We keep hearing from small assembly shops and test labs that want a robot arm on the bench, next to the people who work there and with no fence. So let's build a small six-axis collaborative arm: 3 kg payload, 500 mm reach, about 3,000 a year. The work is screwdriving, pick and place and loading testers, in repeated cycles. Base, shoulder and elbow should do 180°/s and the wrists 360°/s. The last joint has to turn endlessly. The others need a full turn each way, as far as the arm's own body or the bench allows. Repeatability within ±0.05 mm. One person should be able to carry it, so 11 kg at most without the cable to the control box.

Benches are already drilled: four M6 bolts and two 5 mm dowels, all on a 110 mm circle. Keep the foot inside a 150 mm circle, apart from the cable outlet. The control box exists too. It gives 48 V, 300 W on average, and an RS-485 bus through a 12.1 mm cable, which has to come in from the side. Nothing may hang outside the arm beyond that. Tools bolt to an ISO 9409-1-50-4-M6 face and plug into an eight-pole M8 socket with 12 or 24 V at 600 mA. The arm should measure what the tool feels, up to 30 N and 10 Nm, and a bump mustn't ruin that.

It'll see splashes and dust (IP54) and 0 to 50 °C. If the power goes, it must stop and hold its pose with the load on, and someone must be able to free a joint by hand. People stand right beside it, so design to ISO 10218-1: no single fault may keep it moving.

**Design reasoning**

**What each joint has to carry**

1. **Load cases.** With the arm level and the tool turned to its worst angle, the payload hangs 582 mm from the shoulder axis, 339 mm from the elbow and 126 mm from wrist 1. That is 3 × 9.81 × 0.582 = 17 Nm, 10 Nm and 3.7 Nm. With the arm's own weight I estimate 35, 17 and 4.6 Nm. Loss of power at full speed is the other case, because each joint is then caught by its brake.

**Layout: links that pass beside each other**

2. **Offset links.** The upper arm lies 120 mm beside axis 1 and the forearm only 27 mm, so 33 mm stays free between their tubes and the elbow folds to 160° each way. With the same tubes in one plane, they would meet well before that.

3. **Link lengths.** 243.55 and 213.2 mm, plus 85.35 mm of wrist, put the crossing of the last two axes up to 558 mm from axis 1. At 500 mm the arm is still bent and can aim the tool.

4. **A motor in every joint.** Motors in the base would need belts or shafts through five turning joints. Six self-contained modules need only power and a bus.

5. **Three module sizes.** Ø90 mm serves base and shoulder, Ø75 mm the elbow and Ø64 mm the wrists. A large module weighs about 2 kg and a wrist under 0.9 kg, so large modules throughout would break the 11 kg limit.

**Drive: no play at the tool**

6. **Strain wave gears.** One arc minute of play in a planetary gear at the shoulder moves the tool 0.17 mm, well outside the repeatability target. Hat-type strain wave gears have almost none and leave a hollow centre. The ring gear is the output, which gives 101:1. A crossed roller bearing carries the tilt.

7. **Torque, needed against given.**
   - Large: needs 35 Nm; rated 39, peak 56. The motor gives 0.55 × 101 = 56 Nm lasting and 86 Nm peak before losses.
   - Medium: needs 17 Nm; rated 18, peak 28. Motor: 26 and 41 Nm before losses.
   - Small: needs 4.6 Nm; rated 8, peak 11. Motor: 12 and 20 Nm before losses.
   - Motors run at 3,030 rpm for 180°/s and 6,060 rpm for 360°/s.

8. **Two encoders per joint.** One ring sits on the rotor shaft. A thin tube through the shaft carries the output's angle to a second ring beside it, so both read heads hang under one board. A 19-bit step at the shoulder is 7 µm at the tool.

**Stopping without power**

9. **A pin in a star wheel.** A ring-shaped friction brake would stop with no free travel, but its magnet would need the room of encoders and board. Here a spring lifts a pin between the spokes of a steel star, and a 2 W solenoid holds it clear.

10. **The star slips.** Caught rigidly at 3,030 rpm, the rotor would stop at once and the moving arm would shock the gear. The star is therefore clamped between two linings by disc springs. At a friction of 0.3 the large joint slips at 152 N × 0.3 × 2 × 9.9 mm × 101 = 91 Nm, and at 0.4 at 122 Nm. That lies above its 56 Nm peak and below the gear's momentary 143 Nm. The others slip at 48 to 64 and 16 to 22 Nm.

11. **Two channels.** One processor runs the motor. A second reads the output encoder and the currents. Either can stop the motor and drop the brake.

**Seams that hide their screws**

12. **Spigot, skirt and radial screws.** Bolted flanges would stand out past the housings. Here each link ends in a skirt over a spigot, with 12, 8 or 6 countersunk M2.5 screws under a rubber band. The forearm's root is worst: 64 Nm in bending gives 4 × 64 / (6 × 0.056) = 760 N a screw, or 225 MPa in shear, where grade 10.9 yields near 520.

13. **Turning seams.** A split PTFE ring under the stretched band bridges the 0.3 mm gap. Behind it a lip seal closes the gear room.

14. **Tubes.** The upper tube is Ø66/58 mm and the forearm Ø54/47 mm, in 6061. At 35 Nm the upper one sees 3 MPa.

**Wires and the tool end**

15. **One bus from board to board.** Separate motor and encoder wires from the base would crowd the 9 and 7 mm bores, where wires must be free to twist. Supply and data run through hollow shafts, side ports and tubes. Fine-stranded wires twist up to one turn each way, and a slip ring crosses the endless last joint. Fuses protect the thinner wires further out.

16. **Force sensor.** Motor current also contains gear friction, so it can't resolve small tool forces. A 7075 flexure with strain gauges sits behind the tool flange. Four shoulder screws stop it after 0.15 mm sideways, before its beams yield.

**Making, at 3,000 arms a year**

- Housings: die-cast A380, 3,000 to 6,000 of each kind. Bores for gear, seal, stator and bearing plate narrow in one direction, so they are cut in line from one end.
- Elbow bend: gravity-cast A356 round a sand core, since a steel core can't leave the curve.
- Base, tubes, output flanges, bearing plates and tool end: aluminium, turned and, apart from the tubes, milled. The output flanges are hard anodised, as a seal runs on them.
- Rotor shafts and stars: 42CrMo4, hardened and ground.
- Caps: moulded PC-ABS with drafted walls. Their buttons are moulded in NBR rubber, as glue wouldn't hold silicone in the cap. Gaskets are cut from foam, bands from rubber tube.
- Bought: gears with roller bearings, frameless motors, ball bearings, encoders, solenoids, shaft seals, slip ring, connectors and screws.

**Assembly and service**

1. Fit stator, seal plate, rotor shaft and bearing plate into the housing.
2. Add gear, front bearing, output seal and output flange with its wire tube.
3. From the cap end, stack the brake, set both encoder rings and fit the board. Test the joint on the bench.
4. Join the modules from the base upward, drawing each bus plug through the next port before closing the seam.
5. Screw each seam and slide its band home before the next module goes on. Gaskets, caps with their buttons glued in, and the base cover come last. A cap's three screws open the way to the board. To take out the encoder rings and the brake below them, the seam at the joint's neck must be opened too, as the rings' set screws are reached from there.

**Check against the brief**

- Reach 500 mm: met, 558 mm.
- Payload 3 kg: missed for repeated cycles at full stretch, and not yet shown for holding, even with its centre at the flange: the elbow's 17 Nm is an estimate, to be worked out from the parts' masses. The elbow gear's mean must stay under 14 Nm, so the stretched pose can fill only part of a cycle. The elbow has just 1 Nm spare, so a load centred more than about 40 mm past the flange must be lighter. Repeated cycles at full stretch need an elbow gear that bears a mean above 17 Nm. The large joints' gear does, but it is Ø80 mm against the elbow's Ø75 mm, so housing and elbow bend must grow with it, within the 11 kg, the shoulder's 4 Nm spare and the 160° fold. That is still to be worked out, and the model that follows doesn't have it.
- Speeds: met unloaded, as the motors then generate at most 31 of the 48 V; under load to be tested.
- Travel: met, with 360° each way and an endless last joint; the elbow folds 160° each way. There are no hard stops, so the controller must count turns. The shoulder's wires twist 3,150° a metre against an estimated 3,440, and wrist 2's 4,020 against 4,410, thin margins, so their life is to be tested, with longer stretches if it falls short.
- Repeatability ±0.05 mm: to be tested.
- Mass 11 kg: not shown. About 10 kg is an estimate, less than a tenth clear, so the parts must be summed.
- Foot within 150 mm: met, 128 mm. The cable gland reaches 79 mm from the centre.
- Bench pattern, tool face and tool socket: met, with four M6 and two 5 mm holes on 110 mm, four M6 threads on 50 mm and an eight-pole M8.
- 300 W average: to be tested.
- No outside wiring: met.
- Force sensing: to be tested. 30 N along the axis gives only about 70 microstrain, and the seal may add up to 1 N. A 3 kg load alone takes 29 N of the 30 N range. To measure 30 N on top of it, the tool board is set to read up to 59 N, and its resolution must be tested over that range. The load's moment comes on top of the 10 Nm too: centred 40 mm past the flange, and so 57 mm from the flexure, it adds 1.7 Nm, so the board is set to 12 Nm. The overload stops also need testing, and must stay open up to 12 Nm. They close at 14 Nm of tilt, but tolerances can take 0.03 of their 0.17 mm gap, leaving 14 × 0.14 / 0.17 = 11.5 Nm, so these must be tightened.
- IP54 and 0 to 50 °C: to be tested.
- Holding without power: met on paper, at 91 Nm against 35; the stopping distance isn't shown. A joint first moves up to 1.2° (wrists 1.8°) plus any slip; 1.2° at the shoulder is 12 mm at the tool. Sinking at full speed, the load's 5 J alone add 5 / (91 − 35) = 0.09 rad of slip, or 52 mm; the arm's own share must be worked out. Oil on the linings would cut the large joint's hold to 37 Nm, barely above 35. At every start each joint therefore loads its caught star to the joint's peak torque, 56 Nm for the large ones, and stays braked if it slips.
- Freeing by hand: met on paper. The solenoid's release button lies under the cap, and taking out three screws first would be slow if someone is trapped. Each cap therefore has a sunk rubber button above it, which a finger presses from outside. It rests 0.5 mm clear of the one below, or the pin might not catch the star, and frees the joint after 0.5 + 1.5 = 2 mm. At 35 Nm the shoulder's star leans on the pin with 35 / (101 × 0.03) = 12 N. With a friction of 0.2 on both sides of the pin and 1.2 N from its spring, that takes 2 × 0.2 × 12 + 1.2 = 6 N, besides the rubber's own force. That force and the button's return are to be tested, and the IP54 test must cover it. Print beside it must say to hold the arm first, as a freed joint lets it drop; it isn't in the model yet.
- ISO 10218-1: not met yet. With the power off, one jammed brake pin lets a loaded joint drop, so a second hold must be added; the rest is to be tested.

design.py (build123d, millimetres) builds the pieces and their assembly, and ends with product, the parts list, where each made piece names the folder of its shop programs. Part 1 of 3:

FILE: design.py
"""Six-axis collaborative arm: 3 kg payload, 500 mm reach. Six coaxial joint modules in three sizes."""
import math
from collections import defaultdict
from dataclasses import dataclass, replace
from functools import cache

from build123d import *


# ---------------------------------------------------------------- axes and pose
SHOULDER_HEIGHT, UPPER_ARM, FOREARM = 151.85, 243.55, 213.2
UPPER_OFFSET, FOREARM_OFFSET, WRIST_OFFSET = 120, 27, 131.05  # sideways from axis 1
WRIST_LENGTH, TOOL_LENGTH = 85.35, 92.1
UPPER_ANGLE, FOREARM_ANGLE, WRIST_ANGLE, TOOL_DIP = 38, 143, 179, 32
ELBOW_FOLD = 160  # from straight, each way. The joint itself turns 360 each way, but further on wrist 1 meets the shoulder
RATIO = 101  # 200 and 202 teeth, with the circular spline as the output

# ---------------------------------------------------------------- fits and casting
SLIP, PRESS, WIDE_PRESS, GROUND_FIT, BOND, LEAD_IN = 0.04, 0.04, 0.08, 0.02, 0.04, 0.4
STOCK, DRAFT, CORE_RADIUS = 0.5, 1.5, 0.5
EDGE_BREAK = 0.4  # on turned edges that a hand meets
PITCH = {2: 0.4, 2.5: 0.45, 3: 0.5, 4: 0.7, 6: 1.0}
CLEAR = {2: 2.2, 2.5: 2.9, 3: 3.4, 6: 6.6}

# ---------------------------------------------------------------- seams: a spigot in a skirt, radial screws under a band
BAND_WALL, SLIDE_WALL, SKIRT_WALL, LEDGE = 1, 0.5, 2.5, 1.5
# Rings and bands lie between two shoulders. At a turning seam the stretched band presses a split ring onto the housing's land
LAND, RING_LAND, SEAM_GAP, BAND_PROUD, BAND_STRETCH = 1, 2, 0.3, 0.8, 0.022
# The ring's ends overlap: a tongue bridges the seam's gap, and slides in a fork as the ring warms
RING_END_GAP, TONGUE, TONGUE_PLAY, FORK_PRONGS = 1.4, 3.5, 0.03, (2.5, 1)
OUTPUT_SEAL_LEAD_IN = 0.8
SEAM_THREAD, SEAM_SCREW_LENGTH, SEAM_SCREW_AT, SEAM_TAP_DEPTH = 2.5, 6, 3.3, 6.5
SUNK_HEAD, SUNK_RIM, HEAD_SINK = {2.5: 4.7, 3: 5.5}, 0.4, 0.15  # ISO 14581
COUNTERSINK = {d: round(head + 2 * (SUNK_RIM + HEAD_SINK), 1) for d, head in SUNK_HEAD.items()}
CLOCK_PIN, CLOCK_PIN_LENGTH, CLOCK_PIN_DEPTH, CLOCK_SLOT, CLOCK_SLOT_FLOOR = 3, 6, 4, 3.1, 1

# ---------------------------------------------------------------- housings and caps
RIM_SLANT, NECK_STEP = 12, 0.25
CAP_WALL, CAP_EDGE, CAP_CROWN, CAP_TILT, CAP_DRAFT = 2, 5.5, 2, 3, 2
BEAD_HIGH, BEAD_PROUD, CAP_POCKET, POCKET_WALL = 2.2, 0.7, 6.4, 1.2
GASKET, GASKET_GAP, GASKET_WIDTH, GASKET_PROUD = 1.5, 1, 3.1, 0.5  # closed-cell EPDM foam, self-adhesive
# The cap's button frees the brake by hand. It sits in a recess for a fingertip, a little inward of the solenoid, where the crown is still high
BUTTON_SEAT, BUTTON_SHIFT, BUTTON_WAY, BUTTON_HOLE, BUTTON_PAD, BUTTON_HIGH, BUTTON_SKIN, BUTTON_GAP = 4.5, 1, 13, 10, 6, 1.8, 0.6, 0.5

# ---------------------------------------------------------------- inside every joint
RIM_WALL, WEB, SLEEVE_WALL, POST_RIB, PORT_RIB = 2.2, 6, 2.8, 6, 1.6
WINDOW, WINDOW_DEPTH, LINER, LINER_WALL, LINER_AT, PLUG_WAY = (20, 14), 6, 5, 1, 1.8, 14
PORT_RIB_ANGLES = (0, 60, 120, 240, 300)
POST_ANGLES, BRAKE_ANGLE, BUS_ANGLE, LEAD_ANGLE = (60, 180, 300), 120, 0, 240
BEARING_WIDTH, BEARING_SECTION, PRELOAD_GAP = 5, 9, 0.8
TUBE_HEAD, CAM_LEAD_IN, CAM_PROUD, CAM_PILOT = 1.2, 0.3, 0.2, 2
BRIM, FLEX_WALL, PILOT_RIM, FLANGE_COUNTERBORE, SHAFT_FLAT = 2, 0.4, 2, 3.5, 0.45
SEAL_PLATE, SEAL_SEAT, SEAL_WIDTH, SEAL_SECTION = 4.5, 3.5, 4, 8
PLATE, PLATE_SPIGOT, PLATE_RIM, POST_SLOT, POST_HOLE, AIR_GAP = 4, 2.5, 4, 7, 3.2, 0.5
PIN, PIN_LENGTH, PIN_HEAD, PIN_HEAD_HIGH, PIN_TRAVEL, PIN_SINK, PIN_SEAT = 4, 6.8, 8, 2, 2, 1.7, 2
# 0.9 N with the pin up, 1.2 N with it down. It lifts the head through the star in 3.2 ms; at full speed a gap between spokes lasts 4.3 ms or more
SPRING_DIA, SPRING_WIRE, SPRING_COILS, SPRING_FITTED, SPRING_FREE, SPRING_POCKET = 3.6, 0.3, 12, 10, 16.5, 4.3
# Caught at full speed, with the clutch's drag, a spoke peaks at 1020, 840 and 1110 MPa (large to small), in steel of 1800 MPa
STAR, SPOKE_TIP, SPOKE_BELLY, SPOKE_FILLET, TIP_RADIUS, STAR_GAP, STAR_PLAY = 1.5, 1.4, 0.72, 6, 0.4, 0.6, 0.2
SPACER, CLUTCH_PLATE, LINING, SHIM, CIRCLIP, CLUTCH_ROOM = 1, 0.8, 0.5, 0.3, 1, 8.2
CLUTCH_FLAT, CLUTCH_PLAY = 0.8, 0.15
ENCODER_RING, ENCODER_DISC, RING_GAP, HEAD_GAP, HEAD_SIZE = 4, 1.2, 0.9, 0.4, (5.5, 8)
SET_SCREW_LENGTH, SET_SCREW_AT, KEY_HOLE = 3, 1.6, 3.5
OUTPUT_HEAD_ANGLE, MOTOR_HEAD_ANGLE, HOLDER_ANGLE = 30, 90, 150
HOLDER, HOLDER_FOOT, HOLDER_WALL, HOLDER_LID, HOLDER_EAR, HOLDER_FILLET, STEADY_WIDTH = 8, 1.4, 1.5, 1.3, 4.6, 3, 4
BUSH_HOLE, BUSH_HEAD, DRIVE_SLOT, TIE_POST, TIE_POST_HIGH, TIE_POST_HOLE = 9.5, 1.5, 2, 5, 9, 2.5
POST_FLATS, BOARD_POST, POST_STUD, BOARD, BOARD_SLOT = 5, 18, 8, 1.6, (3.7, 3.1)
SOLENOID, PLUNGER, ARMATURE, ARMATURE_LENGTH, POLE, COIL_OHMS = (11, 12, 14), 2, 6, 7, 3, 72
SLIP_RING_LENGTH, SLIP_RING_CORE, SLIP_RING_LEADS = 16, 4, (5, -1)
SLIP_RING_AT = HOLDER_FOOT + STEADY_WIDTH - HOLDER  # the top of its rotor, below the holder's lid
SOCKET_HEIGHT = {"PH": 8.4, "XH": 9.8, "VH": 16.5}  # with the plug in


@dataclass(frozen=True)
class Size:
    """A joint size. Its frame: origin where barrel and neck cross, +Z toward the cap, +X along the neck."""
    name: str
    dia: float
    out: float  # to the face of the output flange
    neck: float  # to the shoulder of the side port
    band: float
    blend: float
    rib_sink: float  # the side port's ribs, below its shoulder
    rim: float  # the slanted rim, on the axis
    top: float
    post_radius: float
    cap_post: float
    seam_screws: int
    gear: int  # trade size: the pitch diameter in tenths of an inch
    gear_dia: float
    gear_length: float
    gear_circle: float
    gear_screws: int
    spline_dia: float
    spline_width: float
    spline_circle: float
    screw: float
    screw_length: float
    flange: float
    flange_hub: float  # round the wire tube, above the flange's face
    stator_dia: float
    rotor_dia: float
    stack: float
    winding: float
    journal: float
    spokes: int  # of the brake star
    spoke_root: float
    star_hub: float
    disc: tuple  # the clutch's disc springs: diameter, thickness, free and fitted height, newtons
    motor_ring: float
    output_ring: float
    wire_way: float
    guard_wall: float  # between the brake star and the wires
    bundle: float  # the bus in the hollow shaft, as its bush grips it
    fuse: float  # amps, ahead of J2
    plugs: tuple  # family and pins of J1 (from the neck), J2 (from the hollow shaft) and J3 (motor)
    sockets: tuple  # their x, y and turn

    r = property(lambda s: s.dia / 2)
    skirt = property(lambda s: s.band - LAND - SEAM_GAP)
    ring_width = property(lambda s: s.skirt + RING_LAND)
    skirt_dia = property(lambda s: s.dia - 2 * (BAND_WALL + SLIDE_WALL))
    socket_dia = property(lambda s: s.skirt_dia - 2 * SKIRT_WALL)
    throat_dia = property(lambda s: s.socket_dia - 2 * LEDGE)
    pitch_dia = property(lambda s: round(s.gear * 2.54, 1))
    race_dia = property(lambda s: s.spline_dia + 3)
    bearing = property(lambda s: {15: "6802", 17: "6803"}[s.journal])
    bearing_dia = property(lambda s: s.journal + BEARING_SECTION)
    groove_dia = property(lambda s: {15: 14.3, 17: 16.2}[s.journal])  # DIN 471
    shim_dia = property(lambda s: {15: 21, 17: 24}[s.journal])  # DIN 988
    clutch_dia = property(lambda s: s.journal + 5)
    clutch_flats = property(lambda s: s.journal - 2 * CLUTCH_FLAT)
    cam_bore = property(lambda s: s.journal + 1)
    seal_land = property(lambda s: s.journal + 3)
    output_land = property(lambda s: s.spline_dia + 5)
    shaft_dia = property(lambda s: s.journal + 2)
    tube_dia = property(lambda s: s.journal - 5)
    tube_bore = property(lambda s: s.journal - 8)
    tube_seat = property(lambda s: s.tube_dia + 0.5)
    tube_flats = property(lambda s: s.tube_dia + 1.2)
    tube_head = property(lambda s: s.tube_dia + 3)
    hub_dia = property(lambda s: s.tube_dia + 5)
    steady = property(lambda s: {10: "6700", 12: "6701"}[s.tube_dia])  # the bearing at the wire tube's encoder end
    steady_dia = property(lambda s: {10: 15, 12: 18}[s.tube_dia])
    holder_dia = property(lambda s: s.steady_dia + 2 * HOLDER_WALL)
    ear_span = property(lambda s: s.holder_dia + 1 + HOLDER_EAR)
    recess_dia = property(lambda s: s.stator_dia + 2)
    pilot_dia = property(lambda s: s.stator_dia - 1.5)
    plate_dia = property(lambda s: 2 * s.post_radius + 6.6)
    board_dia = property(lambda s: 2 * s.post_radius + 7.8)
    pin_radius = property(lambda s: s.stator_dia / 2 + 3.5)
    guard_dia = property(lambda s: 2 * s.pin_radius - PLUNGER - 0.2)
    way_floor = property(lambda s: s.guard_dia / 2 + s.guard_wall)
    way_radius = property(lambda s: s.way_floor + s.wire_way / 2)
    tie_radius = property(lambda s: s.way_floor - TIE_POST / 2 - 0.3)
    z_end = property(lambda s: s.band - LAND - s.out)
    z_hub = property(lambda s: -s.out - s.flange_hub)
    z_spline = property(lambda s: s.flange - s.out)
    z_floor = property(lambda s: s.z_spline - BEARING_WIDTH - PRELOAD_GAP)  # of the front bearing's seat
    z_cam = property(lambda s: s.z_spline + s.spline_width + 3)
    z_web = property(lambda s: s.z_spline + s.gear_length)
    z_gear_screw = property(lambda s: s.z_web + WEB - s.screw_length)
    z_stack = property(lambda s: s.z_web + SEAL_PLATE + 1 + s.winding)
    z_stack_top = property(lambda s: s.z_stack + s.stack)
    z_bearing = property(lambda s: s.z_stack_top + s.winding + 1)
    z_sleeve = property(lambda s: s.z_bearing + PLATE_SPIGOT)
    z_plate = property(lambda s: s.z_sleeve + PLATE)
    z_pin = property(lambda s: s.z_plate - PIN_SINK)
    z_spring = property(lambda s: s.z_pin - PIN_LENGTH - SPRING_FITTED)
    z_spacer = property(lambda s: s.z_bearing + BEARING_WIDTH)
    z_flats = property(lambda s: s.z_spacer + SPACER / 2)
    z_star = property(lambda s: s.z_spacer + SPACER + CLUTCH_PLATE + LINING)
    z_discs = property(lambda s: s.z_star + STAR + LINING + CLUTCH_PLATE)
    z_circlip = property(lambda s: s.z_discs + 2 * s.disc[3] + SHIM)
    z_motor_ring = property(lambda s: s.z_spacer + CLUTCH_ROOM)
    z_output_ring = property(lambda s: s.z_motor_ring + ENCODER_RING + RING_GAP)
    z_board = property(lambda s: s.z_plate + BOARD_POST)
    z_steady = property(lambda s: s.z_board + BOARD + HOLDER_FOOT)
    z_lid = property(lambda s: s.z_board + BOARD + HOLDER)
    z_cap_seat = property(lambda s: s.z_board + BOARD + s.cap_post)
    z_button = property(lambda s: s.top - BUTTON_SEAT)
    z_release = property(lambda s: s.z_board + BOARD + SOLENOID[2] + 0.2 + PIN_TRAVEL)  # top of the solenoid's own button, with the brake on


# The first line of each size is its outside. The small reducer is built to order, with a rim slimmer than the stock one
LARGE = Size("Large", dia=90, out=66, neck=54, band=9, blend=8, rim=41, top=58, post_radius=38,
             rib_sink=5.5, cap_post=17, seam_screws=12, gear=17, gear_dia=80, gear_length=26.5, gear_circle=74, gear_screws=12,
             spline_dia=60, spline_width=6.5, spline_circle=54, screw=3, screw_length=25, flange=12, flange_hub=4.5,
             stator_dia=60, rotor_dia=36, stack=18, winding=4, journal=17, motor_ring=44, output_ring=28,
             spokes=3, spoke_root=7, star_hub=24, disc=(29, 0.5, 1.2, 0.65, 152),
             wire_way=8, guard_wall=2.8, bundle=3, fuse=0, plugs=(("XH", 8), ("XH", 8), ("VH", 3)), sockets=((24, -12, 90), (11, 14.5, 0), (-1, -27, 0)))
MEDIUM = Size("Medium", dia=75, out=53, neck=44, band=8, blend=6, rim=35, top=53.5, post_radius=30.5,
              rib_sink=1.5, cap_post=12, seam_screws=8, gear=14, gear_dia=70, gear_length=23.5, gear_circle=64, gear_screws=12,
              spline_dia=50, spline_width=6, spline_circle=44, screw=3, screw_length=25, flange=10, flange_hub=6.5,
              stator_dia=50, rotor_dia=30, stack=12, winding=3.5, journal=17, motor_ring=44, output_ring=28,
              spokes=3, spoke_root=6, star_hub=23, disc=(27.7, 0.4, 1, 0.55, 80),
              wire_way=7, guard_wall=2, bundle=2.4, fuse=4, plugs=(("PH", 8), ("PH", 6), ("XH", 3)), sockets=((19, -11, 90), (5, 14, 0), (-1, -25, 0)))
SMALL = Size("Small", dia=64, out=48, neck=WRIST_LENGTH - 48, band=8, blend=5, rim=30, top=49, post_radius=25,
             rib_sink=1.5, cap_post=12, seam_screws=6, gear=11, gear_dia=58, gear_length=18, gear_circle=53, gear_screws=6,
             spline_dia=40, spline_width=5, spline_circle=35, screw=2.5, screw_length=20, flange=10, flange_hub=4,
             stator_dia=38, rotor_dia=24, stack=10, winding=3, journal=15, motor_ring=37, output_ring=23,
             spokes=2, spoke_root=5, star_hub=20, disc=(25, 0.3, 0.75, 0.4, 30),
             wire_way=6, guard_wall=2.4, bundle=2.4, fuse=3, plugs=(("PH", 6), ("PH", 7), ("XH", 3)), sockets=((15.5, -10.5, 90), (5, 12.5, 0), (-0.5, -20.5, 0)))
LONG_NECK = replace(SMALL, neck=WRIST_OFFSET - FOREARM_OFFSET - SMALL.out)  # wrist 2
ENDLESS = replace(SMALL, fuse=0.75, plugs=(("PH", 6), ("PH", 4), ("XH", 3)))  # wrist 3
SIZES = (LARGE, LARGE, MEDIUM, SMALL, LONG_NECK, ENDLESS)
AXES = ("base", "shoulder", "elbow", "wrist 1", "wrist 2", "wrist 3")

# ---------------------------------------------------------------- base
FOOT_DIA, FOOT_HIGH, BASE_WAIST, BASE_HIGH = 128, 18, 78, SHOULDER_HEIGHT - LARGE.out
BOLT_CIRCLE, BOLT_PAD, SCALLOP_RADIUS, SCALLOP_FLARE = 110, 21, 8.5, 38
FOOT_PIN, FOOT_PIN_DEPTH = 5, 8
BASE_BORE, BASE_DECK, BASE_HOLE, EARTH_RADIUS, EARTH_WASHER = 86, 8, 40, 30, 0.5
COVER_DIA, COVER, COVER_RECESS, COVER_CIRCLE, COVER_SCREWS = 101, 2, 2.5, 93, 6  # no gasket: the mounting face closes the foot
GLAND, GLAND_HEIGHT, GLAND_SEAT, GLAND_RECESS, CABLE = 20, 21, 54, 32, 12.1
BASE_POST, BASE_POST_RADIUS = 40, 25  # the base joint's bus is tied to it

# ---------------------------------------------------------------- tubes and elbow bend
BEND_IN, BEND_OUT = UPPER_OFFSET - FOREARM_OFFSET - MEDIUM.out, 46
UPPER_TUBE, UPPER_LENGTH = 66, UPPER_ARM - LARGE.neck - MEDIUM.neck
FORE_TUBE, FORE_LENGTH = 54, FOREARM - BEND_OUT - SMALL.neck
COLLAR, FLARE_ANGLE, FLARE_ROOT, FLARE_CREST = 4, 45, 5, 2
UPPER_BORE, UPPER_MOUTH, FORE_BORE = 58, 71, 47

# ---------------------------------------------------------------- tool end, measured from its seam toward the face
TOOL_FACE = TOOL_LENGTH - SMALL.out
ISO_REGISTER, ISO_CIRCLE, ISO_RECESS, ISO_PIN = 63, 50, 31.5, 6  # ISO 9409-1-50-4-M6
ISO_HIGH, ISO_DEPTH, ISO_THREAD, TOOL_GAP, TOOL_SOCKET_AT = 6.5, 6.2, 8, 1.2, 12
ISO_COUNTERSINK = 7
LIP_GROOVE, LIP_BORE, LIP_AT, LIP_HIGH, LIP_FLARE, LIP_GRIP = 56.8, 61.4, 32.6, 3, 2.7, 0.4
TOOL_WALL_AT, FLEXURE_AT, FLEXURE, FLEXURE_DIA, TOOL_WALL_HOLE = 20.5, 24.5, 6, 59, 30
FLEXURE_HUB, FLEXURE_PILOT, BEAM, LEAF, LEAF_AT, LEAF_FILLET = 25, 8, 3, 0.8, 25.5, 1.6
PAD_ANGLE, PAD_ARC, PAD_ROOT, PAD_PROUD, GAUGE_REACH, GAUGE_ROOM, FOIL = 20, 42, 16.5, 0.5, 18, 42, 0.2
HUB_CIRCLE, HUB_SCREWS, HUB_THREAD, PAD_CIRCLE, PAD_SCREW_SPREAD = 15.5, 6, 5.3, 40, 11
STOP_CIRCLE, STOP, STOP_LENGTH, STOP_HEAD, STOP_HEAD_HIGH, STOP_STUD, STOP_THREAD = 50, 4, 3, 6, 2.5, 4, 5
# The gauges see 70 microstrain at 30 N along the axis, 120 across it, and 1500 to 1750 at 10 N m. The stops close at 670 N across,
# 1200 N along, 14 N m of tilt and 18 N m of twist, before the beams yield
STOP_GAP, STOP_HOLE, STOP_COUNTERBORE = 0.17, 4.3, 6.6
STOP_POSITION, STOP_FLOOR_PLACE, STOP_BACK_PLACE = 0.06, 0.04, 0.02  # tolerances that keep the stops open over the sensor's range
TOOL_BOARD_DIA, TOOL_POST, TOOL_POST_RADIUS, TOOL_POST_ANGLES, TOOL_SOCKET_SEAT = 51, 5, 21.5, (50, 155, 260), 31
GAUGE_LEADS, GAUGE_HOLE, SOCKET_NOTCH = (-12.5, 0), 5, 12
TOOL_SOCKETS = ((3, 0, 90), (-7, -14, 0), (8, 11, 0))  # J1 slip ring, J2 gauges, J3 tool socket
SOCKET_COLLAR, SOCKET_HIGH, SOCKET_CAP, SOCKET_CAP_WALL = 2, 8, 10, 1
TOOL_BOARD_AT = TOOL_WALL_AT - TOOL_POST

UP = (Align.CENTER, Align.CENTER, Align.MIN)
DOWN = (Align.CENTER, Align.CENTER, Align.MAX)


# ================================================================ sketches and features that several pieces share
def tan(angle):
    return math.tan(math.radians(angle))


def polar(radius, angle, z=0.0):
    return (radius * math.cos(math.radians(angle)), radius * math.sin(math.radians(angle)), z)


def pattern(circle, count, z=0.0, half_step=False):
    """Evenly spaced points on a bolt circle."""
    return [polar(circle / 2, (k + half_step / 2) * 360 / count, z) for k in range(count)]


def posts(radius, z=0.0):
    return [polar(radius, angle, z) for angle in POST_ANGLES]


def tool_posts(z=0.0):
    return [polar(TOOL_POST_RADIUS, angle, z) for angle in TOOL_POST_ANGLES]


def ears(s, z=0.0):
    return [polar(s.ear_span / 2, HOLDER_ANGLE + turn, z) for turn in (0, 180)]


def radial(radius, angle, z):
    """A place on a cylinder, with +Z pointing outward."""
    return Plane(polar(radius, angle, z), x_dir=(0, 0, 1), z_dir=polar(1, angle)).location


def seam_screw_places(s, radius):
    return [radial(radius, (k + 0.5) * 360 / s.seam_screws, SEAM_SCREW_AT) for k in range(s.seam_screws)]


def set_screw_place(z_ring, radius):
    """In line with an encoder ring's set screw, which faces the neck."""
    return radial(radius, 0, z_ring + SET_SCREW_AT)


def half_section(outside, inside=None):
    """Half section of a round piece. Both lists rise in z: (diameter, z), then a chamfer, or a radius with a minus sign."""
    inside = inside or [(0, outside[0][1]), (0, outside[-1][1])]
    corners = [*outside, *inside[::-1]]
    with BuildSketch(Plane.XZ) as section:
        Polygon(*[(c[0] / 2, c[1]) for c in corners], align=None)
        for d, z, size in (c for c in corners if len(c) == 3):
            corner = section.vertices().sort_by_distance((d / 2, z, 0))[0]
            chamfer(corner, size) if size > 0 else fillet(corner, -size)
    return section.sketch


def ring_section(bore, dia, z0, z1):
    return half_section([(dia, z0), (dia, z1)], [(bore, z0), (bore, z1)])


def make_ring(bore, dia, z0, z1):
    with BuildPart() as ring:
        revolve(ring_section(bore, dia, z0, z1))
    return ring.part


def holes(places, dia, depth):
    """Holes from each place along its +Z, or against it if the depth is negative."""
    with Locations(*places):
        Cylinder(dia / 2, abs(depth), align=UP if depth > 0 else DOWN, mode=Mode.SUBTRACT)


def countersinks(places, dia):
    with Locations(*places), Locations((0, 0, 1)):  # the countersink runs out 1 above the face
        Cone(1, dia / 2 + 1, dia / 2, align=DOWN, mode=Mode.SUBTRACT)


def sunk_holes(places, depth, d=3):
    """Countersunk clearance holes, against each place's +Z."""
    holes(places, CLEAR[d], -depth)
    countersinks(places, COUNTERSINK[d])


def skirt_holes(s, seam):
    """Screw holes and the clocking slot of a skirt. A seam's +Z points out of the skirt, its +X at the slot."""
    sunk_holes([seam.location * p for p in seam_screw_places(s, s.skirt_dia / 2)], SKIRT_WALL + 0.5, SEAM_THREAD)
    with Locations(seam.location * Pos(s.socket_dia / 2 + SKIRT_WALL / 2, 0, CLOCK_SLOT_FLOOR)):
        Box(2 * SKIRT_WALL, CLOCK_SLOT, s.skirt, align=UP, mode=Mode.SUBTRACT)


def spigot_holes(s, seam):
    """Threads and the clocking pin's hole in a spigot."""
    holes([seam.location * p for p in seam_screw_places(s, s.socket_dia / 2)], SEAM_THREAD, -SEAM_TAP_DEPTH)
    holes([seam.location * p for p in seam_screw_places(s, s.socket_dia / 2)], SEAM_THREAD - PITCH[SEAM_THREAD], -SEAM_TAP_DEPTH - 1.5)
    holes([seam.location * radial(s.socket_dia / 2, 0, SEAM_SCREW_AT)], CLOCK_PIN, -CLOCK_PIN_DEPTH - 2.5)


def wire_ways(s):
    """Two notches at the rim of plate and board: one for the motor's leads, and one that the bus plug passes endwise when a seam is parted."""
    with BuildSketch() as ways:
        with Locations(polar(s.way_radius + 5, LEAD_ANGLE)):
            SlotCenterToCenter(10, s.wire_way, rotation=LEAD_ANGLE)
        with Locations(polar(s.way_radius + 5, BUS_ANGLE)):
            RectangleRounded(10 + s.wire_way, PLUG_WAY, s.wire_way / 2, rotation=BUS_ANGLE)
    return ways.sketch


def ridges(core):
    """The sharp outer edges of a core; rounded, they give the piece its inside fillets."""
    sides = defaultdict(list)
    for face in core.faces():
        for edge in face.edges():
            sides[edge].append(face.normal_at(edge @ 0.5))
    creases = ((edge, *normals) for edge, normals in sides.items() if len(normals) == 2)
    return [edge for edge, a, b in creases if a.dot(b) < 0.9 and not core.is_inside(edge @ 0.5 + (a - b).normalized() * 0.05)]


def rim_plane(s, lift=0.0):
    return Plane((0, 0, s.rim), x_dir=(1, 0, tan(RIM_SLANT)), z_dir=(-tan(RIM_SLANT), 0, 1)).offset(lift)


def neck_seam(s):
    return Plane((s.neck, 0, 0), x_dir=(0, 0, -1), z_dir=(1, 0, 0))


def window_plane(s):
    return neck_seam(s).offset(s.r - WINDOW_DEPTH - s.neck)


# ================================================================ joint housing: a die casting with three cores
@cache
def housing_skin(s):
    """Barrel and neck with their blend, and stock on both machined ends."""
    with BuildPart() as skin:
        with Locations(Pos(0, 0, -s.out) * Rot(Z=180)):
            Cylinder(s.r, s.out + s.top, align=UP)
        with BuildSketch(neck_seam(s)):
            Circle(s.r - NECK_STEP)
        extrude(amount=-s.neck)
        fillet([e for e in skin.edges() if e.geom_type not in (GeomType.LINE, GeomType.CIRCLE)], s.blend)
        split(bisect_by=rim_plane(s), keep=Keep.BOTTOM)
        split(bisect_by=Plane.XY.offset(s.z_end - STOCK), keep=Keep.TOP)
        with Locations(neck_seam(s)):
            Cylinder(s.r - NECK_STEP, STOCK, align=UP)
            Cylinder(s.skirt_dia / 2 + STOCK, s.skirt + STOCK, align=UP)
    return skin.part


@cache
def gear_room(s):
    """The room for gear and stator as cast, cored from the output end."""
    steps = [(s.gear_dia, s.z_end - 2, s.z_web - STOCK), (s.recess_dia, s.z_web - STOCK, s.z_web + SEAL_PLATE - STOCK),
             (s.stator_dia, s.z_web + SEAL_PLATE - STOCK, s.z_stack_top - STOCK), (s.pilot_dia, s.z_stack_top - STOCK, s.z_sleeve + STOCK)]
    with BuildPart() as room:
        revolve(half_section([p for d, z0, z1 in steps for p in ((d - 0.6, z0), (d - 0.6 - 2 * (z1 - z0) * tan(DRAFT), z1))]))
    return room.part


@cache
def cap_room(s):
    """The room round the stator sleeve as cast, cored from the cap end."""
    floor, deck, crest = s.z_web + WEB, s.z_sleeve + STOCK, s.rim + s.r * tan(RIM_SLANT)
    wide = lambda z: s.dia - 2 * RIM_WALL - 2 * (crest - z) * tan(1)
    with BuildPart() as sleeve:
        with BuildSketch(Plane.XY.offset(deck)):
            Circle(s.stator_dia / 2 + SLEEVE_WALL)
        extrude(amount=floor - 1 - deck, taper=-DRAFT)
        for angle in (*POST_ANGLES, BRAKE_ANGLE):  # ribs that take the three posts and the brake pin
            with BuildSketch(Plane(polar(s.stator_dia / 2, angle, deck), x_dir=polar(1, angle + 90), z_dir=polar(1, angle))):
                Trapezoid(POST_RIB + 2 * (deck - floor + 1) * tan(DRAFT), deck - floor + 1, 90 - DRAFT, align=(Align.CENTER, Align.MAX))
            extrude(amount=s.r - s.stator_dia / 2)
        with BuildSketch(Plane(polar(s.stator_dia / 2 - 3, LEAD_ANGLE, s.z_stack_top - 1), x_dir=polar(1, LEAD_ANGLE - 90), z_dir=polar(1, LEAD_ANGLE))):
            Trapezoid(s.wire_way + 2, deck - s.z_stack_top + 2, 87, align=(Align.CENTER, Align.MAX))  # notch for the motor's leads
        extrude(amount=8, mode=Mode.SUBTRACT)
    with BuildPart() as room:
        revolve(half_section([(wide(floor), floor, -0.8), (wide(s.top), s.top)]))
        add(sleeve.part, mode=Mode.SUBTRACT)
        fillet([e for e in ridges(room.solids().sort_by(SortBy.VOLUME)[-1]) if e.bounding_box().min.Z < floor + 1.5], CORE_RADIUS)
        add(gear_room(s), mode=Mode.SUBTRACT)
    return room.part


@cache
def neck_room(s):
    """The ribbed side port as cast, with the window that the wires pass."""
    seam, depth = neck_seam(s), s.neck - 0.6 * s.r
    with BuildPart() as plug:
        revolve(half_section([(s.throat_dia - 2 * depth * tan(1), -depth), (s.throat_dia, STOCK),
                              (s.socket_dia - 3 * STOCK, STOCK), (s.socket_dia - 0.6, s.skirt + 2)]))
    with BuildPart() as room:
        with Locations(seam):
            add(plug.part)
        with Locations(Rot(Z=180)):
            Cylinder(s.r - 0.5, 2 * s.dia, mode=Mode.SUBTRACT)
        for angle in PORT_RIB_ANGLES:
            with BuildSketch(Plane(seam.location * Pos(0, 0, -s.rib_sink) * Rot(Z=angle) * Plane.YZ.location)):
                Trapezoid(PORT_RIB + 2 * depth * tan(DRAFT), depth, 90 - DRAFT, align=(Align.CENTER, Align.MAX))
            extrude(amount=s.r, mode=Mode.SUBTRACT)
        fillet([e for e in ridges(room.solid()) if e.bounding_box().min.X < s.neck - 1], CORE_RADIUS)
        with BuildSketch(window_plane(s)):
            SlotOverall(*WINDOW)
        extrude(amount=s.neck - s.r + WINDOW_DEPTH, taper=-DRAFT)
        add(cap_room(s), mode=Mode.SUBTRACT)
    return room.part


def housing_bores(s):
    """Gear seat, seal recess, stator seat and the mounting plate's pilot, all in line."""
    return [(s.gear_dia, s.z_end, LEAD_IN), (s.gear_dia, s.z_web), (s.recess_dia, s.z_web, LEAD_IN), (s.recess_dia, s.z_web + SEAL_PLATE),
            (s.stator_dia, s.z_web + SEAL_PLATE, LEAD_IN), (s.stator_dia, s.z_stack_top), (s.pilot_dia, s.z_stack_top), (s.pilot_dia, s.z_sleeve)]


def make_housing(s):
    with BuildPart() as skirt_stock:
        revolve(ring_section(0, s.dia + 2, 0, s.skirt + 2))
        revolve(half_section([(s.skirt_dia, 0), (s.skirt_dia, s.skirt)], [(s.socket_dia, 0), (s.socket_dia, s.skirt, LEAD_IN)]), mode=Mode.SUBTRACT)
    with BuildPart() as housing:
        add(housing_skin(s))
        for room in (gear_room, cap_room, neck_room):
            add(room(s), mode=Mode.SUBTRACT)
        land = [(s.dia + 2, s.z_end - 2), (s.dia + 2, s.z_end + RING_LAND), (s.skirt_dia, s.z_end + RING_LAND), (s.skirt_dia, s.z_end)]
        deck = [(s.plate_dia + 0.6, s.z_sleeve), (s.plate_dia + 0.6, s.z_sleeve + 2)]
        revolve(half_section([*land, *housing_bores(s), *deck]), mode=Mode.SUBTRACT)
        with Locations(neck_seam(s)):
            add(skirt_stock.part, mode=Mode.SUBTRACT)
        skirt_holes(s, neck_seam(s))
        holes(pattern(s.gear_circle, s.gear_screws, s.z_web, True), s.screw, WEB + 1)
        holes(posts(s.post_radius, s.z_sleeve), 3, -7)
        holes(posts(s.post_radius, s.z_sleeve), 2.5, -8.5)
        holes([polar(s.pin_radius, BRAKE_ANGLE, s.z_sleeve)], SPRING_POCKET, s.z_spring - s.z_sleeve)
        holes([set_screw_place(z, s.r) for z in (s.z_motor_ring, s.z_output_ring)], KEY_HOLE, -2 * RIM_WALL)
    return housing.part


# ================================================================ cap and gasket
@cache
def cap_body(s, inset):
    """The cap's drafted wall and leaning crown, or the room inside them; it reaches down past the rim."""
    crown, low = s.r ** 2 / (2 * CAP_CROWN), s.rim - 14
    wide = lambda z: s.dia - 2 * inset - 2 * (z - s.rim) * tan(CAP_DRAFT)
    with BuildPart() as body:
        revolve(half_section([(wide(low), low), (wide(s.top + 5), s.top + 5)]))
        with Locations(Pos(0, 0, s.top) * Rot(Y=-CAP_TILT) * Pos(0, 0, -crown) * Rot(X=90)):
            Sphere(crown - inset, mode=Mode.INTERSECT)
        fillet(body.faces().sort_by(Axis.Z)[-1].edges(), CAP_EDGE - inset)
    return body.part


@cache
def cap_outside(s):
    with BuildPart() as bead:
        revolve(half_section([(s.dia + 2 * BEAD_PROUD - 2 * z * tan(CAP_DRAFT), s.rim + z) for z in (-14, 16)]))
        split(bisect_by=rim_plane(s, GASKET_GAP + BEAD_HIGH), keep=Keep.BOTTOM)
        fillet(bead.faces().sort_by(Axis.Z)[-1].edges(), 0.4)
    with BuildPart() as outside:
        add(cap_body(s, 0))
        add(bead.part)
        split(bisect_by=rim_plane(s, GASKET_GAP), keep=Keep.TOP)
        with Locations(*posts(s.post_radius, s.z_cap_seat + CAP_WALL)):  # screw pockets
            Cone(CAP_POCKET / 2, CAP_POCKET / 2 + 10 * tan(CAP_DRAFT), 10, align=UP, mode=Mode.SUBTRACT)
        fillet(outside.edges().filter_by(GeomType.CIRCLE).group_by(SortBy.RADIUS)[0], 0.3)
    return outside.part


def button_place(s, lift=0.0):
    return polar(s.pin_radius - BUTTON_SHIFT, BRAKE_ANGLE, s.z_button + lift)


@cache
def cap_inside(s):
    with BuildPart() as inside:
        add(cap_body(s, CAP_WALL))
        for angle in POST_ANGLES:  # the pockets' walls, joined to the cap's
            with BuildSketch(Plane.XY.offset(s.z_cap_seat)):
                with Locations(polar(s.post_radius + 4, angle)):
                    SlotCenterToCenter(8, CAP_POCKET + 2 * POCKET_WALL, rotation=angle)
            extrude(amount=12, taper=-CAP_DRAFT, mode=Mode.SUBTRACT)
        fillet([e for e in ridges(inside.solid()) if e.center().Z > s.rim], CORE_RADIUS)
        with Locations(button_place(s, -POCKET_WALL)):  # floor and wall of the button's recess
            Cone(BUTTON_WAY / 2 + CAP_WALL, BUTTON_WAY / 2 + CAP_WALL + 10 * tan(CAP_DRAFT), 10, align=UP, mode=Mode.SUBTRACT)
        with Locations(*posts(s.post_radius, s.z_cap_seat)):
            Cylinder(CLEAR[3] / 2, CAP_WALL, align=UP)
    return inside.part


def make_cap(s):
    with BuildPart() as cap:
        add(cap_outside(s))
        add(cap_inside(s), mode=Mode.SUBTRACT)
        with Locations(button_place(s)):
            Cone(BUTTON_WAY / 2, BUTTON_WAY / 2 + 10 * tan(CAP_DRAFT), 10, align=UP, mode=Mode.SUBTRACT)
        holes([button_place(s)], BUTTON_HOLE, -2)
    return cap.part


def make_cap_button(s):
    """A pad on a soft cone, which springs back and seals the cap. Its foot rests clear of the solenoid's own button."""
    foot, root = s.z_release + BUTTON_GAP - s.z_button, 1
    with BuildPart() as button:
        revolve(half_section([(BUTTON_WAY - 0.2, 0), (BUTTON_WAY - 0.2, BUTTON_SKIN), (BUTTON_HOLE, BUTTON_SKIN), (BUTTON_PAD, root + BUTTON_SKIN), (BUTTON_PAD, BUTTON_HIGH)],
                             [(BUTTON_HOLE, 0), (BUTTON_PAD, root), (BUTTON_PAD, foot), (0, foot), (0, BUTTON_HIGH)]))
    return button.part


def gasket_ovals(s):
    return [(r * math.hypot(1, tan(RIM_SLANT)), r) for r in (s.r + GASKET_PROUD, s.r + GASKET_PROUD - GASKET_WIDTH)]


def make_cap_gasket(s):
    outer, inner = gasket_ovals(s)
    with BuildPart() as gasket:
        with BuildSketch():
            Ellipse(*outer)
            Ellipse(*inner, mode=Mode.SUBTRACT)
        extrude(amount=GASKET)
    return gasket.part


def ring_ends(s):
    """The forked and the tongued end of a slide ring, each from the lower edge up: along the ring, across it."""
    low, high = FORK_PRONGS[0], s.ring_width - FORK_PRONGS[1]
    end = lambda x, play: [(x, 0), (x, low + play), (x + TONGUE, low + play), (x + TONGUE, high - play), (x, high - play), (x, s.ring_width)]
    return end((RING_END_GAP - TONGUE) / 2, 0), end(-(RING_END_GAP + TONGUE) / 2, TONGUE_PLAY)


def make_slide_ring(s):
    """A PTFE strip, laid round a turning seam over its screws; it seals on the housing's land."""
    fork, tongue = ring_ends(s)
    with BuildPart() as ring:
        revolve(ring_section(s.skirt_dia, s.skirt_dia + 2 * SLIDE_WALL, 0, s.ring_width))
        with BuildSketch(Plane.YZ):
            Polygon(*fork, *tongue[::-1], align=None)
        extrude(amount=s.r, dir=(-1, 0, 0), mode=Mode.SUBTRACT)
    return ring.part


def make_band(s, seat, width):
    bore = round(seat / (1 + BAND_STRETCH), 1)
    return make_ring(bore, bore + s.dia + 2 * BAND_PROUD - seat, 0, width)


def make_seam_band(s):
    return make_band(s, s.skirt_dia + 2 * SLIDE_WALL, s.band - SEAM_GAP)


def make_tube_band(s):
    return make_band(s, s.skirt_dia, s.band)


# ================================================================ made pieces inside a joint
def output_flange_profile(s):
    """Hub, spigot and the output seal's land; the wire tube's seat, the front bearing's and the circular spline's."""
    face, floor, rim = -s.out, s.z_floor, s.z_spline + PILOT_RIM
    return ([(s.hub_dia, s.z_hub, 0.3), (s.hub_dia, face), (s.socket_dia - SLIP, face, LEAD_IN), (s.socket_dia - SLIP, face + s.skirt - 0.3),
             (s.output_land, face + s.skirt - 0.3), (s.output_land, rim, OUTPUT_SEAL_LEAD_IN)],
            [(s.tube_seat, s.z_hub), (s.tube_seat, floor), (s.bearing_dia, floor), (s.bearing_dia, s.z_spline, LEAD_IN),
             (s.spline_dia, s.z_spline), (s.spline_dia, rim, LEAD_IN)])


def make_output_flange(s):
    with BuildPart() as flange:
        revolve(half_section(*output_flange_profile(s)))
        with Locations((0, 0, s.z_hub)):  # the slot that keys the wire tube's head
            Box(s.hub_dia + 2, s.tube_flats, TUBE_HEAD, align=UP, mode=Mode.SUBTRACT)
        with Locations((0, 0, s.z_hub + TUBE_HEAD)):
            Cone(s.tube_seat / 2 + 0.3, s.tube_seat / 2 - 0.7, 1, align=UP, mode=Mode.SUBTRACT)
        holes(pattern(s.spline_circle, s.seam_screws, -s.out), CLEAR[s.screw], s.flange)
        holes(pattern(s.spline_circle, s.seam_screws, -s.out), 2 * s.screw, FLANGE_COUNTERBORE)
        spigot_holes(s, Plane.XY.offset(-s.out))
    return flange.part


def rotor_shaft_profile(s):
    """Front journal, cam seat, seal land, collar, rotor seat, rear journal, and the seat of clutch and encoder."""
    foot, end, journal, cam, seat = s.z_spline - BEARING_WIDTH, s.z_motor_ring + ENCODER_RING, s.journal + 0.01, s.cam_bore - GROUND_FIT, s.journal - GROUND_FIT
    step, collar = s.z_spline + CAM_PROUD, s.shaft_dia + 2
    return ([(journal, foot, LEAD_IN), (journal, step), (cam, step + 2 * LEAD_IN), (cam, s.z_cam), (s.seal_land, s.z_cam, LEAD_IN),
             (s.seal_land, s.z_stack - 2), (collar, s.z_stack - 2), (collar, s.z_stack), (s.shaft_dia, s.z_stack),
             (s.shaft_dia, s.z_bearing, 0.3), (journal, s.z_bearing), (journal, s.z_spacer), (seat, s.z_flats), (seat, end, 0.3)],
            [(s.journal - 4, foot), (s.journal - 4, end)])


def two_flats(across, z0, z1):
    with Locations(*((0, side * (across / 2 + 1), z0) for side in (1, -1))):
        Box(across, 2, z1 - z0, align=UP, mode=Mode.SUBTRACT)


def make_rotor_shaft(s):
    with BuildPart() as shaft:
        revolve(half_section(*rotor_shaft_profile(s)))
        revolve(ring_section(s.groove_dia, s.shaft_dia, s.z_circlip - 0.1, s.z_circlip + CIRCLIP), mode=Mode.SUBTRACT)  # DIN 471
        with Locations((s.cam_bore / 2 - SHAFT_FLAT, 0, s.z_spline)):  # the flat that drives the wave generator
            Box(2, s.journal, s.spline_width + 2, align=(Align.MIN, Align.CENTER, Align.MIN), mode=Mode.SUBTRACT)
        two_flats(s.clutch_flats, s.z_flats, s.z_board)  # they drive the clutch plates
    return shaft.part


def wire_tube_profile(s):
    """Head, the seat in the flange, then one diameter for encoder ring and bearing."""
    neck, end, seat = s.z_hub + TUBE_HEAD, s.z_steady + STEADY_WIDTH, s.tube_seat - BOND
    return ([(s.tube_head, s.z_hub, 0.2), (s.tube_head, neck), (seat, neck), (seat, s.z_floor), (s.tube_dia, s.z_floor + 0.6), (s.tube_dia, end, 0.3)],
            [(s.tube_bore, s.z_hub, 0.3), (s.tube_bore, end, 0.3)])


def make_wire_tube(s):
    """Keeps the wires off the rotor shaft, and brings the output's angle up to its encoder. Its head stops in the flange's slot, and its seat is bonded."""
    with BuildPart() as tube:
        revolve(half_section(*wire_tube_profile(s)))
        two_flats(s.tube_flats - SLIP, s.z_hub, s.z_hub + TUBE_HEAD)
        if s is SMALL:
            with Locations((0, 0, s.z_steady + STEADY_WIDTH)):  # in wrist 3 this slot drives the slip ring
                Box(s.tube_dia + 2, DRIVE_SLOT, DRIVE_SLOT, align=DOWN, mode=Mode.SUBTRACT)
    return tube.part


def holder_outline(s):
    with BuildSketch() as outline:
        Circle(s.holder_dia / 2)
        SlotCenterToCenter(s.ear_span, HOLDER_EAR)
        fillet([v for v in outline.vertices() if Vector(v).length < s.holder_dia / 2 + 0.1], HOLDER_FILLET)
    return outline.sketch


def make_bearing_holder(s):
    """Stands on the drive board on two feet. Its bearing steadies the wire tube, and keeps encoder ring and read head on one axis."""
    with BuildPart() as holder:
        extrude(holder_outline(s), HOLDER)
        shoulder, lid = HOLDER_FOOT + STEADY_WIDTH, HOLDER - HOLDER_LID
        for dia, depth in ((s.holder_dia + 1, HOLDER_FOOT), (s.steady_dia, shoulder), (s.steady_dia - 1.6, lid), (BUSH_HOLE, HOLDER)):
            holes([(0, 0, 0)], dia, depth)
        countersinks([Pos(0, 0, HOLDER_FOOT) * Rot(X=180)], s.steady_dia + 2 * LEAD_IN)
        holes(pattern(s.ear_span, 2), 2, HOLDER)
    return holder.part


def seal_plate_profile(s):
    seat, back = s.seal_land + SEAL_SECTION, s.z_web + SEAL_PLATE
    return ([(s.recess_dia + WIDE_PRESS, s.z_web), (s.recess_dia + WIDE_PRESS, back, LEAD_IN)],
            [(seat, s.z_web, LEAD_IN), (seat, s.z_web + SEAL_SEAT), (s.seal_land + 3, s.z_web + SEAL_SEAT), (s.seal_land + 3, back)])


def make_seal_plate(s):
    with BuildPart() as plate:
        revolve(half_section(*seal_plate_profile(s)))
    return plate.part


def mounting_plate_profile(s):
    lip, crest = s.z_bearing + BEARING_WIDTH, s.z_plate + PLATE_RIM
    return ([(s.pilot_dia - SLIP / 2, s.z_bearing, LEAD_IN), (s.pilot_dia - SLIP / 2, s.z_sleeve), (s.plate_dia, s.z_sleeve), (s.plate_dia, crest)],
            [(s.bearing_dia, s.z_bearing, LEAD_IN), (s.bearing_dia, lip), (s.bearing_dia - 3, lip), (s.bearing_dia - 3, s.z_plate),
             (s.guard_dia, s.z_plate), (s.guard_dia, crest)])


def make_mounting_plate(s):
    """Its rim keeps the wires off the brake star, and backs the pin's head at the height where the star strikes it."""
    with BuildPart() as plate:
        revolve(half_section(*mounting_plate_profile(s)))
        extrude(Plane.XY.offset(s.z_sleeve) * wire_ways(s), PLATE + PLATE_RIM, mode=Mode.SUBTRACT)
        with BuildSketch(Plane.XY.offset(s.z_plate)):
            with PolarLocations(s.post_radius, len(POST_ANGLES), POST_ANGLES[0]):
                Rectangle(2 * POST_SLOT, POST_SLOT)
        extrude(amount=PLATE_RIM, mode=Mode.SUBTRACT)
        holes(posts(s.post_radius, s.z_sleeve), POST_HOLE, PLATE)
        holes([polar(s.pin_radius, BRAKE_ANGLE, s.z_sleeve)], PIN, PLATE)
        holes([polar(s.pin_radius, BRAKE_ANGLE, s.z_plate - PIN_SEAT)], PIN_HEAD, PIN_SEAT + PLATE_RIM)
    return plate.part


def clutch_plate_hole(s):
    with BuildSketch() as hole:
        Circle((s.journal + CLUTCH_PLAY) / 2)
        Rectangle(s.clutch_dia, s.clutch_flats + CLUTCH_PLAY, mode=Mode.INTERSECT)
    return hole.sketch


def make_clutch_plate(s):
    """One on each side of the star, keyed on the shaft's flats; each carries a lining."""
    with BuildPart() as plate:
        Cylinder(s.clutch_dia / 2, CLUTCH_PLATE, align=UP)
        extrude(clutch_plate_hole(s), CLUTCH_PLATE, mode=Mode.SUBTRACT)
    return plate.part


def star_outline(s):
    """A light hub with spokes of even strength, which spring as they strike the pin."""
    hub, tip = s.star_hub / 2, s.guard_dia / 2 - STAR_GAP
    flank = [(hub - 1, s.spoke_root / 2), ((hub - 1 + tip) / 2, SPOKE_BELLY * s.spoke_root / 2), (tip, SPOKE_TIP / 2)]
    with BuildSketch() as spoke:
        with BuildLine():
            for side in (1, -1):
                ThreePointArc(*((x, side * y) for x, y in flank))
            for x, y in flank[::2]:
                Line((x, y), (x, -y))
        make_face()
        fillet(spoke.vertices().group_by(Axis.X)[-1], TIP_RADIUS)
    with BuildSketch() as outline:
        with Locations(Rot(Z=BRAKE_ANGLE + 180 / s.spokes)):
            Circle(hub)
            with PolarLocations(0, s.spokes):
                add(spoke.sketch)
        fillet([v for v in outline.vertices() if Vector(v).length < hub + 0.1], SPOKE_FILLET)
    return outline.sketch


def make_brake_star(s):
    with BuildPart() as star:
        extrude(star_outline(s), STAR)
        holes([(0, 0, 0)], s.journal + STAR_PLAY, STAR)
    return star.part


def brake_pin_profile():
    """The head has less play than the shank, so that it alone bears the star."""
    return [(PIN - 0.1, -PIN_LENGTH, 0.2), (PIN - 0.1, 0), (PIN_HEAD - 0.06, 0), (PIN_HEAD - 0.06, PIN_HEAD_HIGH)], None


def make_brake_pin():
    with BuildPart() as pin:
        revolve(half_section(*brake_pin_profile()))
    return pin.part


def make_brake_spring():
    return make_ring(SPRING_DIA - 2 * SPRING_WIRE, SPRING_DIA, 0, SPRING_FITTED)


def make_drive_board(s):
    """The holder's bearing centres it, and the slot on one post sets its angle; the joint's zero is taught once it is clamped."""
    first, slotted, last = posts(s.post_radius)
    with BuildPart() as board:
        revolve(ring_section(s.tube_dia + 1, s.board_dia, 0, BOARD))
        with BuildSketch():
            add(wire_ways(s))
            with Locations(slotted):
                SlotOverall(*BOARD_SLOT, rotation=POST_ANGLES[1])
        extrude(amount=BOARD, mode=Mode.SUBTRACT)
        holes([first, last], CLEAR[3], BOARD)
        holes(ears(s), CLEAR[2], BOARD)
        holes([polar(s.tie_radius, BUS_ANGLE)], TIE_POST_HOLE, BOARD)
        holes([polar(s.pin_radius, BRAKE_ANGLE)], PLUNGER + 1, BOARD)
    return board.part


# ================================================================ bought units inside a joint
def make_wave_generator(s):
    """A sliding fit: its mouth centres it, and the shaft is turned until the flat meets its key. The front bearing then holds it against the shoulder."""
    rim, hub, nose, face = s.pitch_dia - 2 * FLEX_WALL - 0.1, s.journal + 6, s.journal + 2.8, s.z_spline + 0.8
    with BuildPart() as key:
        with Locations((s.cam_bore / 2 - SHAFT_FLAT + SLIP, 0, face)):
            Box(1, 7, s.z_cam - CAM_PILOT - face, align=(Align.MIN, Align.CENTER, Align.MIN))
        chamfer(key.edges().group_by(Axis.Z)[-1].sort_by(Axis.X)[0], CAM_LEAD_IN)
    with BuildPart() as cam:
        revolve(half_section([(nose, s.z_spline), (nose, face), (rim, face), (rim, s.z_cam - 2), (hub, s.z_cam - 2), (hub, s.z_cam)],
                             [(s.cam_bore, s.z_spline), (s.cam_bore, s.z_cam, CAM_LEAD_IN)]))
        add(key.part)
    return cam.part


def make_flexspline(s):
    with BuildPart() as hat:
        mouth, brim, boss, bore = s.z_spline + 0.6, s.z_web - BRIM, s.gear_circle - 6, s.pitch_dia - 2 * FLEX_WALL
        revolve(half_section([(s.pitch_dia, mouth), (s.pitch_dia, brim), (s.gear_dia - SLIP, brim), (s.gear_dia - SLIP, s.z_web, 0.3)],
                             [(bore, mouth), (bore, brim + FLEX_WALL), (boss, brim + FLEX_WALL), (boss, s.z_web)]))
        holes(pattern(s.gear_circle, s.gear_screws, brim, True), CLEAR[s.screw], BRIM)
    return hat.part


def make_circular_spline(s):
    with BuildPart() as spline:
        revolve(half_section([(s.spline_dia - SLIP / 2, s.z_spline, LEAD_IN), (s.spline_dia - SLIP / 2, s.z_spline + s.spline_width)],
                             [(s.pitch_dia + 0.1, s.z_spline), (s.pitch_dia + 0.1, s.z_spline + s.spline_width)]))
        holes(pattern(s.spline_circle, s.seam_screws, s.z_spline), CLEAR[s.screw], s.spline_width)
    return spline.part


def raceway(s, play):
    """The row of crossed rollers, as a vee between the two rings"""
    middle, d = (s.z_spline + s.spline_width + s.z_web - BRIM) / 2, s.race_dia + play
    return [(d, middle - 2), (d + 4, middle), (d, middle + 2)]

def make_roller_inner_ring(s):
    low, high = s.z_spline + s.spline_width, s.z_web - BRIM - 1
    with BuildPart() as ring:
        revolve(half_section([(s.race_dia, low), *raceway(s, 0), (s.race_dia, high)], [(s.pitch_dia + 2, low), (s.pitch_dia + 2, high)]))
        holes(pattern(s.spline_circle, s.seam_screws, low), s.screw, high - low)
    return ring.part


def make_roller_outer_ring(s):
    low, high = s.z_gear_screw, s.z_web - BRIM
    with BuildPart() as ring:
        revolve(half_section([(s.gear_dia - SLIP / 2, low), (s.gear_dia - SLIP / 2, high)], [(s.race_dia + SLIP, low), *raceway(s, SLIP), (s.race_dia + SLIP, high)]))
        holes(pattern(s.gear_circle, s.gear_screws, low, True), CLEAR[s.screw], high - low)
    return ring.part


def make_stator(s):
    bore, seat, coil = s.rotor_dia + 2 * AIR_GAP, s.stator_dia - BOND, s.stator_dia - 3
    low, high = s.z_stack - s.winding, s.z_stack_top + s.winding
    with BuildPart() as stator:
        revolve(half_section([(coil, low, -1), (coil, s.z_stack), (seat, s.z_stack), (seat, s.z_stack_top), (coil, s.z_stack_top), (coil, high, -1)],
                             [(bore + 2, low, -1), (bore + 2, s.z_stack), (bore, s.z_stack), (bore, s.z_stack_top), (bore + 2, s.z_stack_top), (bore + 2, high, -1)]))
    return stator.part


def make_rotor(s):
    return make_ring(s.shaft_dia + BOND, s.rotor_dia, s.z_stack, s.z_stack_top)


def make_bearing_inner_ring(s):
    return make_ring(s.journal, s.journal + 2.9, 0, BEARING_WIDTH)


def make_bearing_outer_ring(s):
    with BuildPart() as ring:
        revolve(half_section([(s.bearing_dia, 0, 0.3), (s.bearing_dia, BEARING_WIDTH, 0.3)], [(s.journal + 3.3, 0), (s.journal + 3.3, BEARING_WIDTH)]))
    return ring.part


def make_steady_inner_ring(s):
    return make_ring(s.tube_dia, s.tube_dia + 2, 0, STEADY_WIDTH)


def make_steady_outer_ring(s):
    with BuildPart() as ring:
        revolve(half_section([(s.steady_dia, 0, 0.2), (s.steady_dia, STEADY_WIDTH, 0.2)], [(s.tube_dia + 2.4, 0), (s.tube_dia + 2.4, STEADY_WIDTH)]))
    return ring.part


def make_preload_washer(s):
    return make_ring(s.bearing_dia - 4.5, s.bearing_dia - 0.8, 0, PRELOAD_GAP)


def make_clutch_spacer(s):
    """Stands on the rear bearing's inner ring alone."""
    return make_ring(s.journal + 0.1, s.journal + 2.5, 0, SPACER)


def make_lining(s):
    return make_ring(s.journal + 0.5, s.clutch_dia, 0, LINING)


def make_disc_spring(s):
    """Two stand rim to rim."""
    (dia, strip, _, fitted, _), bore = s.disc, s.journal + 0.3
    with BuildPart() as spring:
        revolve(half_section([(dia, fitted - strip), (dia, fitted)], [(bore, -0.15), (bore, strip - 0.15)]))
    return spring.part


def make_brake_shim(s):
    """Backs the disc springs; its thickness is picked to give their fitted height."""
    return make_ring(s.journal + 0.1, s.shim_dia, 0, SHIM)


def make_circlip(s):
    groove = s.groove_dia
    with BuildPart() as clip:
        with BuildSketch():
            with Locations((-0.4, 0)):
                Circle(groove / 2 + 1.9)
            with Locations(polar(groove / 2 + 1.9, 17), polar(groove / 2 + 1.9, -17)):
                Circle(1.8)
                Circle(0.85, mode=Mode.SUBTRACT)
            Circle(groove / 2, mode=Mode.SUBTRACT)
            Rectangle(s.journal, 2, align=(Align.MIN, Align.CENTER), mode=Mode.SUBTRACT)
        extrude(amount=CIRCLIP)
    return clip.part


def make_lip_seal(d, bore):
    seat = bore + PRESS
    with BuildPart() as seal:
        revolve(half_section([(seat, 0), (seat, SEAL_WIDTH, 0.4)], [(d + 1, 0), (d, 0.6), (d, 1), (d + 2, SEAL_WIDTH)]))
        revolve(ring_section(d + 3, seat - 2, 0, SEAL_WIDTH - 1), mode=Mode.SUBTRACT)
    return seal.part


def make_shaft_seal(s):
    return make_lip_seal(s.seal_land, s.seal_land + SEAL_SECTION)


def make_output_seal(s):
    """Flush in the housing's mouth, behind the slide ring; its lip faces outward and closes the gear room."""
    return make_lip_seal(s.output_land, s.gear_dia)


def make_encoder_ring(shaft, dia):
    """A magnet disc on a steel hub, which slides on its shaft until its set screw is tightened."""
    hub, disc, bore = shaft + 2 * SET_SCREW_LENGTH, ENCODER_RING - ENCODER_DISC, shaft + GROUND_FIT
    with BuildPart() as ring:
        revolve(half_section([(hub, 0), (hub, disc), (dia, disc), (dia, ENCODER_RING)], [(bore, 0), (bore, ENCODER_RING)]))
        holes([set_screw_place(0, hub / 2)], 2, -SET_SCREW_LENGTH - 1)
    return ring.part


def make_motor_encoder_ring(s):
    return make_encoder_ring(s.journal - GROUND_FIT, s.motor_ring)


def make_output_encoder_ring(s):
    return make_encoder_ring(s.tube_dia, s.output_ring)


def make_read_head(z_ring):
    """Hangs under the drive board, down to its ring."""
    with BuildPart() as head:
        Box(*HEAD_SIZE, SMALL.z_board - z_ring - ENCODER_RING - HEAD_GAP, align=DOWN)
        chamfer(head.edges().group_by(Axis.Z)[0], 0.4)
    return head.part


def make_solenoid():
    """A 12 V coil: 30 ms of 48 V pull it in with 1.5 N or more across the whole stroke, and 15% of PWM then hold it with over 2 N."""
    with BuildPart() as solenoid:
        Box(*SOLENOID, align=UP)
        fillet(solenoid.edges().filter_by(Axis.Z), 2)
        holes([(0, 0, 0)], PLUNGER + 0.1, SOLENOID[2])
        holes([(0, 0, POLE)], ARMATURE + 0.1, ARMATURE_LENGTH + PIN_TRAVEL)
    return solenoid.part


def make_plunger():
    """Push rod, armature and the release button above it."""
    tip, back = PIN_HEAD_HIGH - PIN_SINK - BOARD_POST - BOARD, POLE + ARMATURE_LENGTH
    with BuildPart() as plunger:
        revolve(half_section([(PLUNGER, tip), (PLUNGER, POLE), (ARMATURE, POLE), (ARMATURE, back), (PLUNGER, back), (PLUNGER, SOLENOID[2] + 0.2, 0.2)]))
    return plunger.part


def make_post(length, stud, thread):
    with BuildPart() as post:
        with BuildSketch():
            RegularPolygon(POST_FLATS / 2, 6, major_radius=False, rotation=30)
        extrude(amount=length)
        Cylinder(1.5, stud, align=DOWN)
        holes([(0, 0, length)], 3, -thread)
    return post.part


def make_strain_relief(s):
    barb, head = -HOLDER_LID - 0.7, BUSH_HOLE + 2.5
    with BuildPart() as bush:
        revolve(half_section([(BUSH_HOLE - 0.2, barb), (BUSH_HOLE + 0.6, -HOLDER_LID), (BUSH_HOLE, -HOLDER_LID), (BUSH_HOLE, 0), (head, 0), (head, BUSH_HEAD, -0.5)],
                             [(s.bundle, barb, -0.5), (s.bundle, BUSH_HEAD, -0.5)]))
    return bush.part


def make_edge_bush(s):
    """Lines the wire tube's mouth at the output."""
    d = s.tube_bore
    with BuildPart() as bush:
        revolve(half_section([(s.tube_dia, -1), (s.tube_dia, 0), (d + PRESS, 0), (d + PRESS, 4, 0.2)], [(d - 1, -1, -1), (d - 1, 4)]))
    return bush.part


def make_tie_post():
    d = TIE_POST_HOLE
    with BuildPart() as post:
        revolve(half_section([(d - 0.7, -BOARD - 1.8), (d + 0.6, -BOARD), (d, -BOARD), (d, 0), (TIE_POST, 0), (TIE_POST, TIE_POST_HIGH, -0.5)]))
    return post.part


def make_window_liner():
    """A length of soft tube, pushed oval into the housing's window; it keeps the twisting bus off the cast edge."""
    with BuildPart() as liner:
        with BuildSketch():
            SlotOverall(*(size + 2 * LINER_AT * tan(DRAFT) - BOND for size in WINDOW))
        extrude(amount=LINER, taper=-DRAFT)
        with BuildSketch():
            SlotOverall(*(size - 2 * LINER_WALL for size in WINDOW))
        extrude(amount=LINER, mode=Mode.SUBTRACT)
    return liner.part


def make_slip_ring_stator():
    """Its spigot centres it in the holder's lid, and its flange is screwed to the holder's ears."""
    with BuildPart() as stator:
        extrude(holder_outline(SMALL), BUSH_HEAD)
        Cylinder((BUSH_HOLE - SLIP) / 2, HOLDER_LID, align=DOWN)
        Cylinder(SLIP_RING_CORE / 2, SLIP_RING_LENGTH - 2, align=DOWN)
        holes(pattern(SMALL.ear_span, 2), CLEAR[2], BUSH_HEAD)
    return stator.part
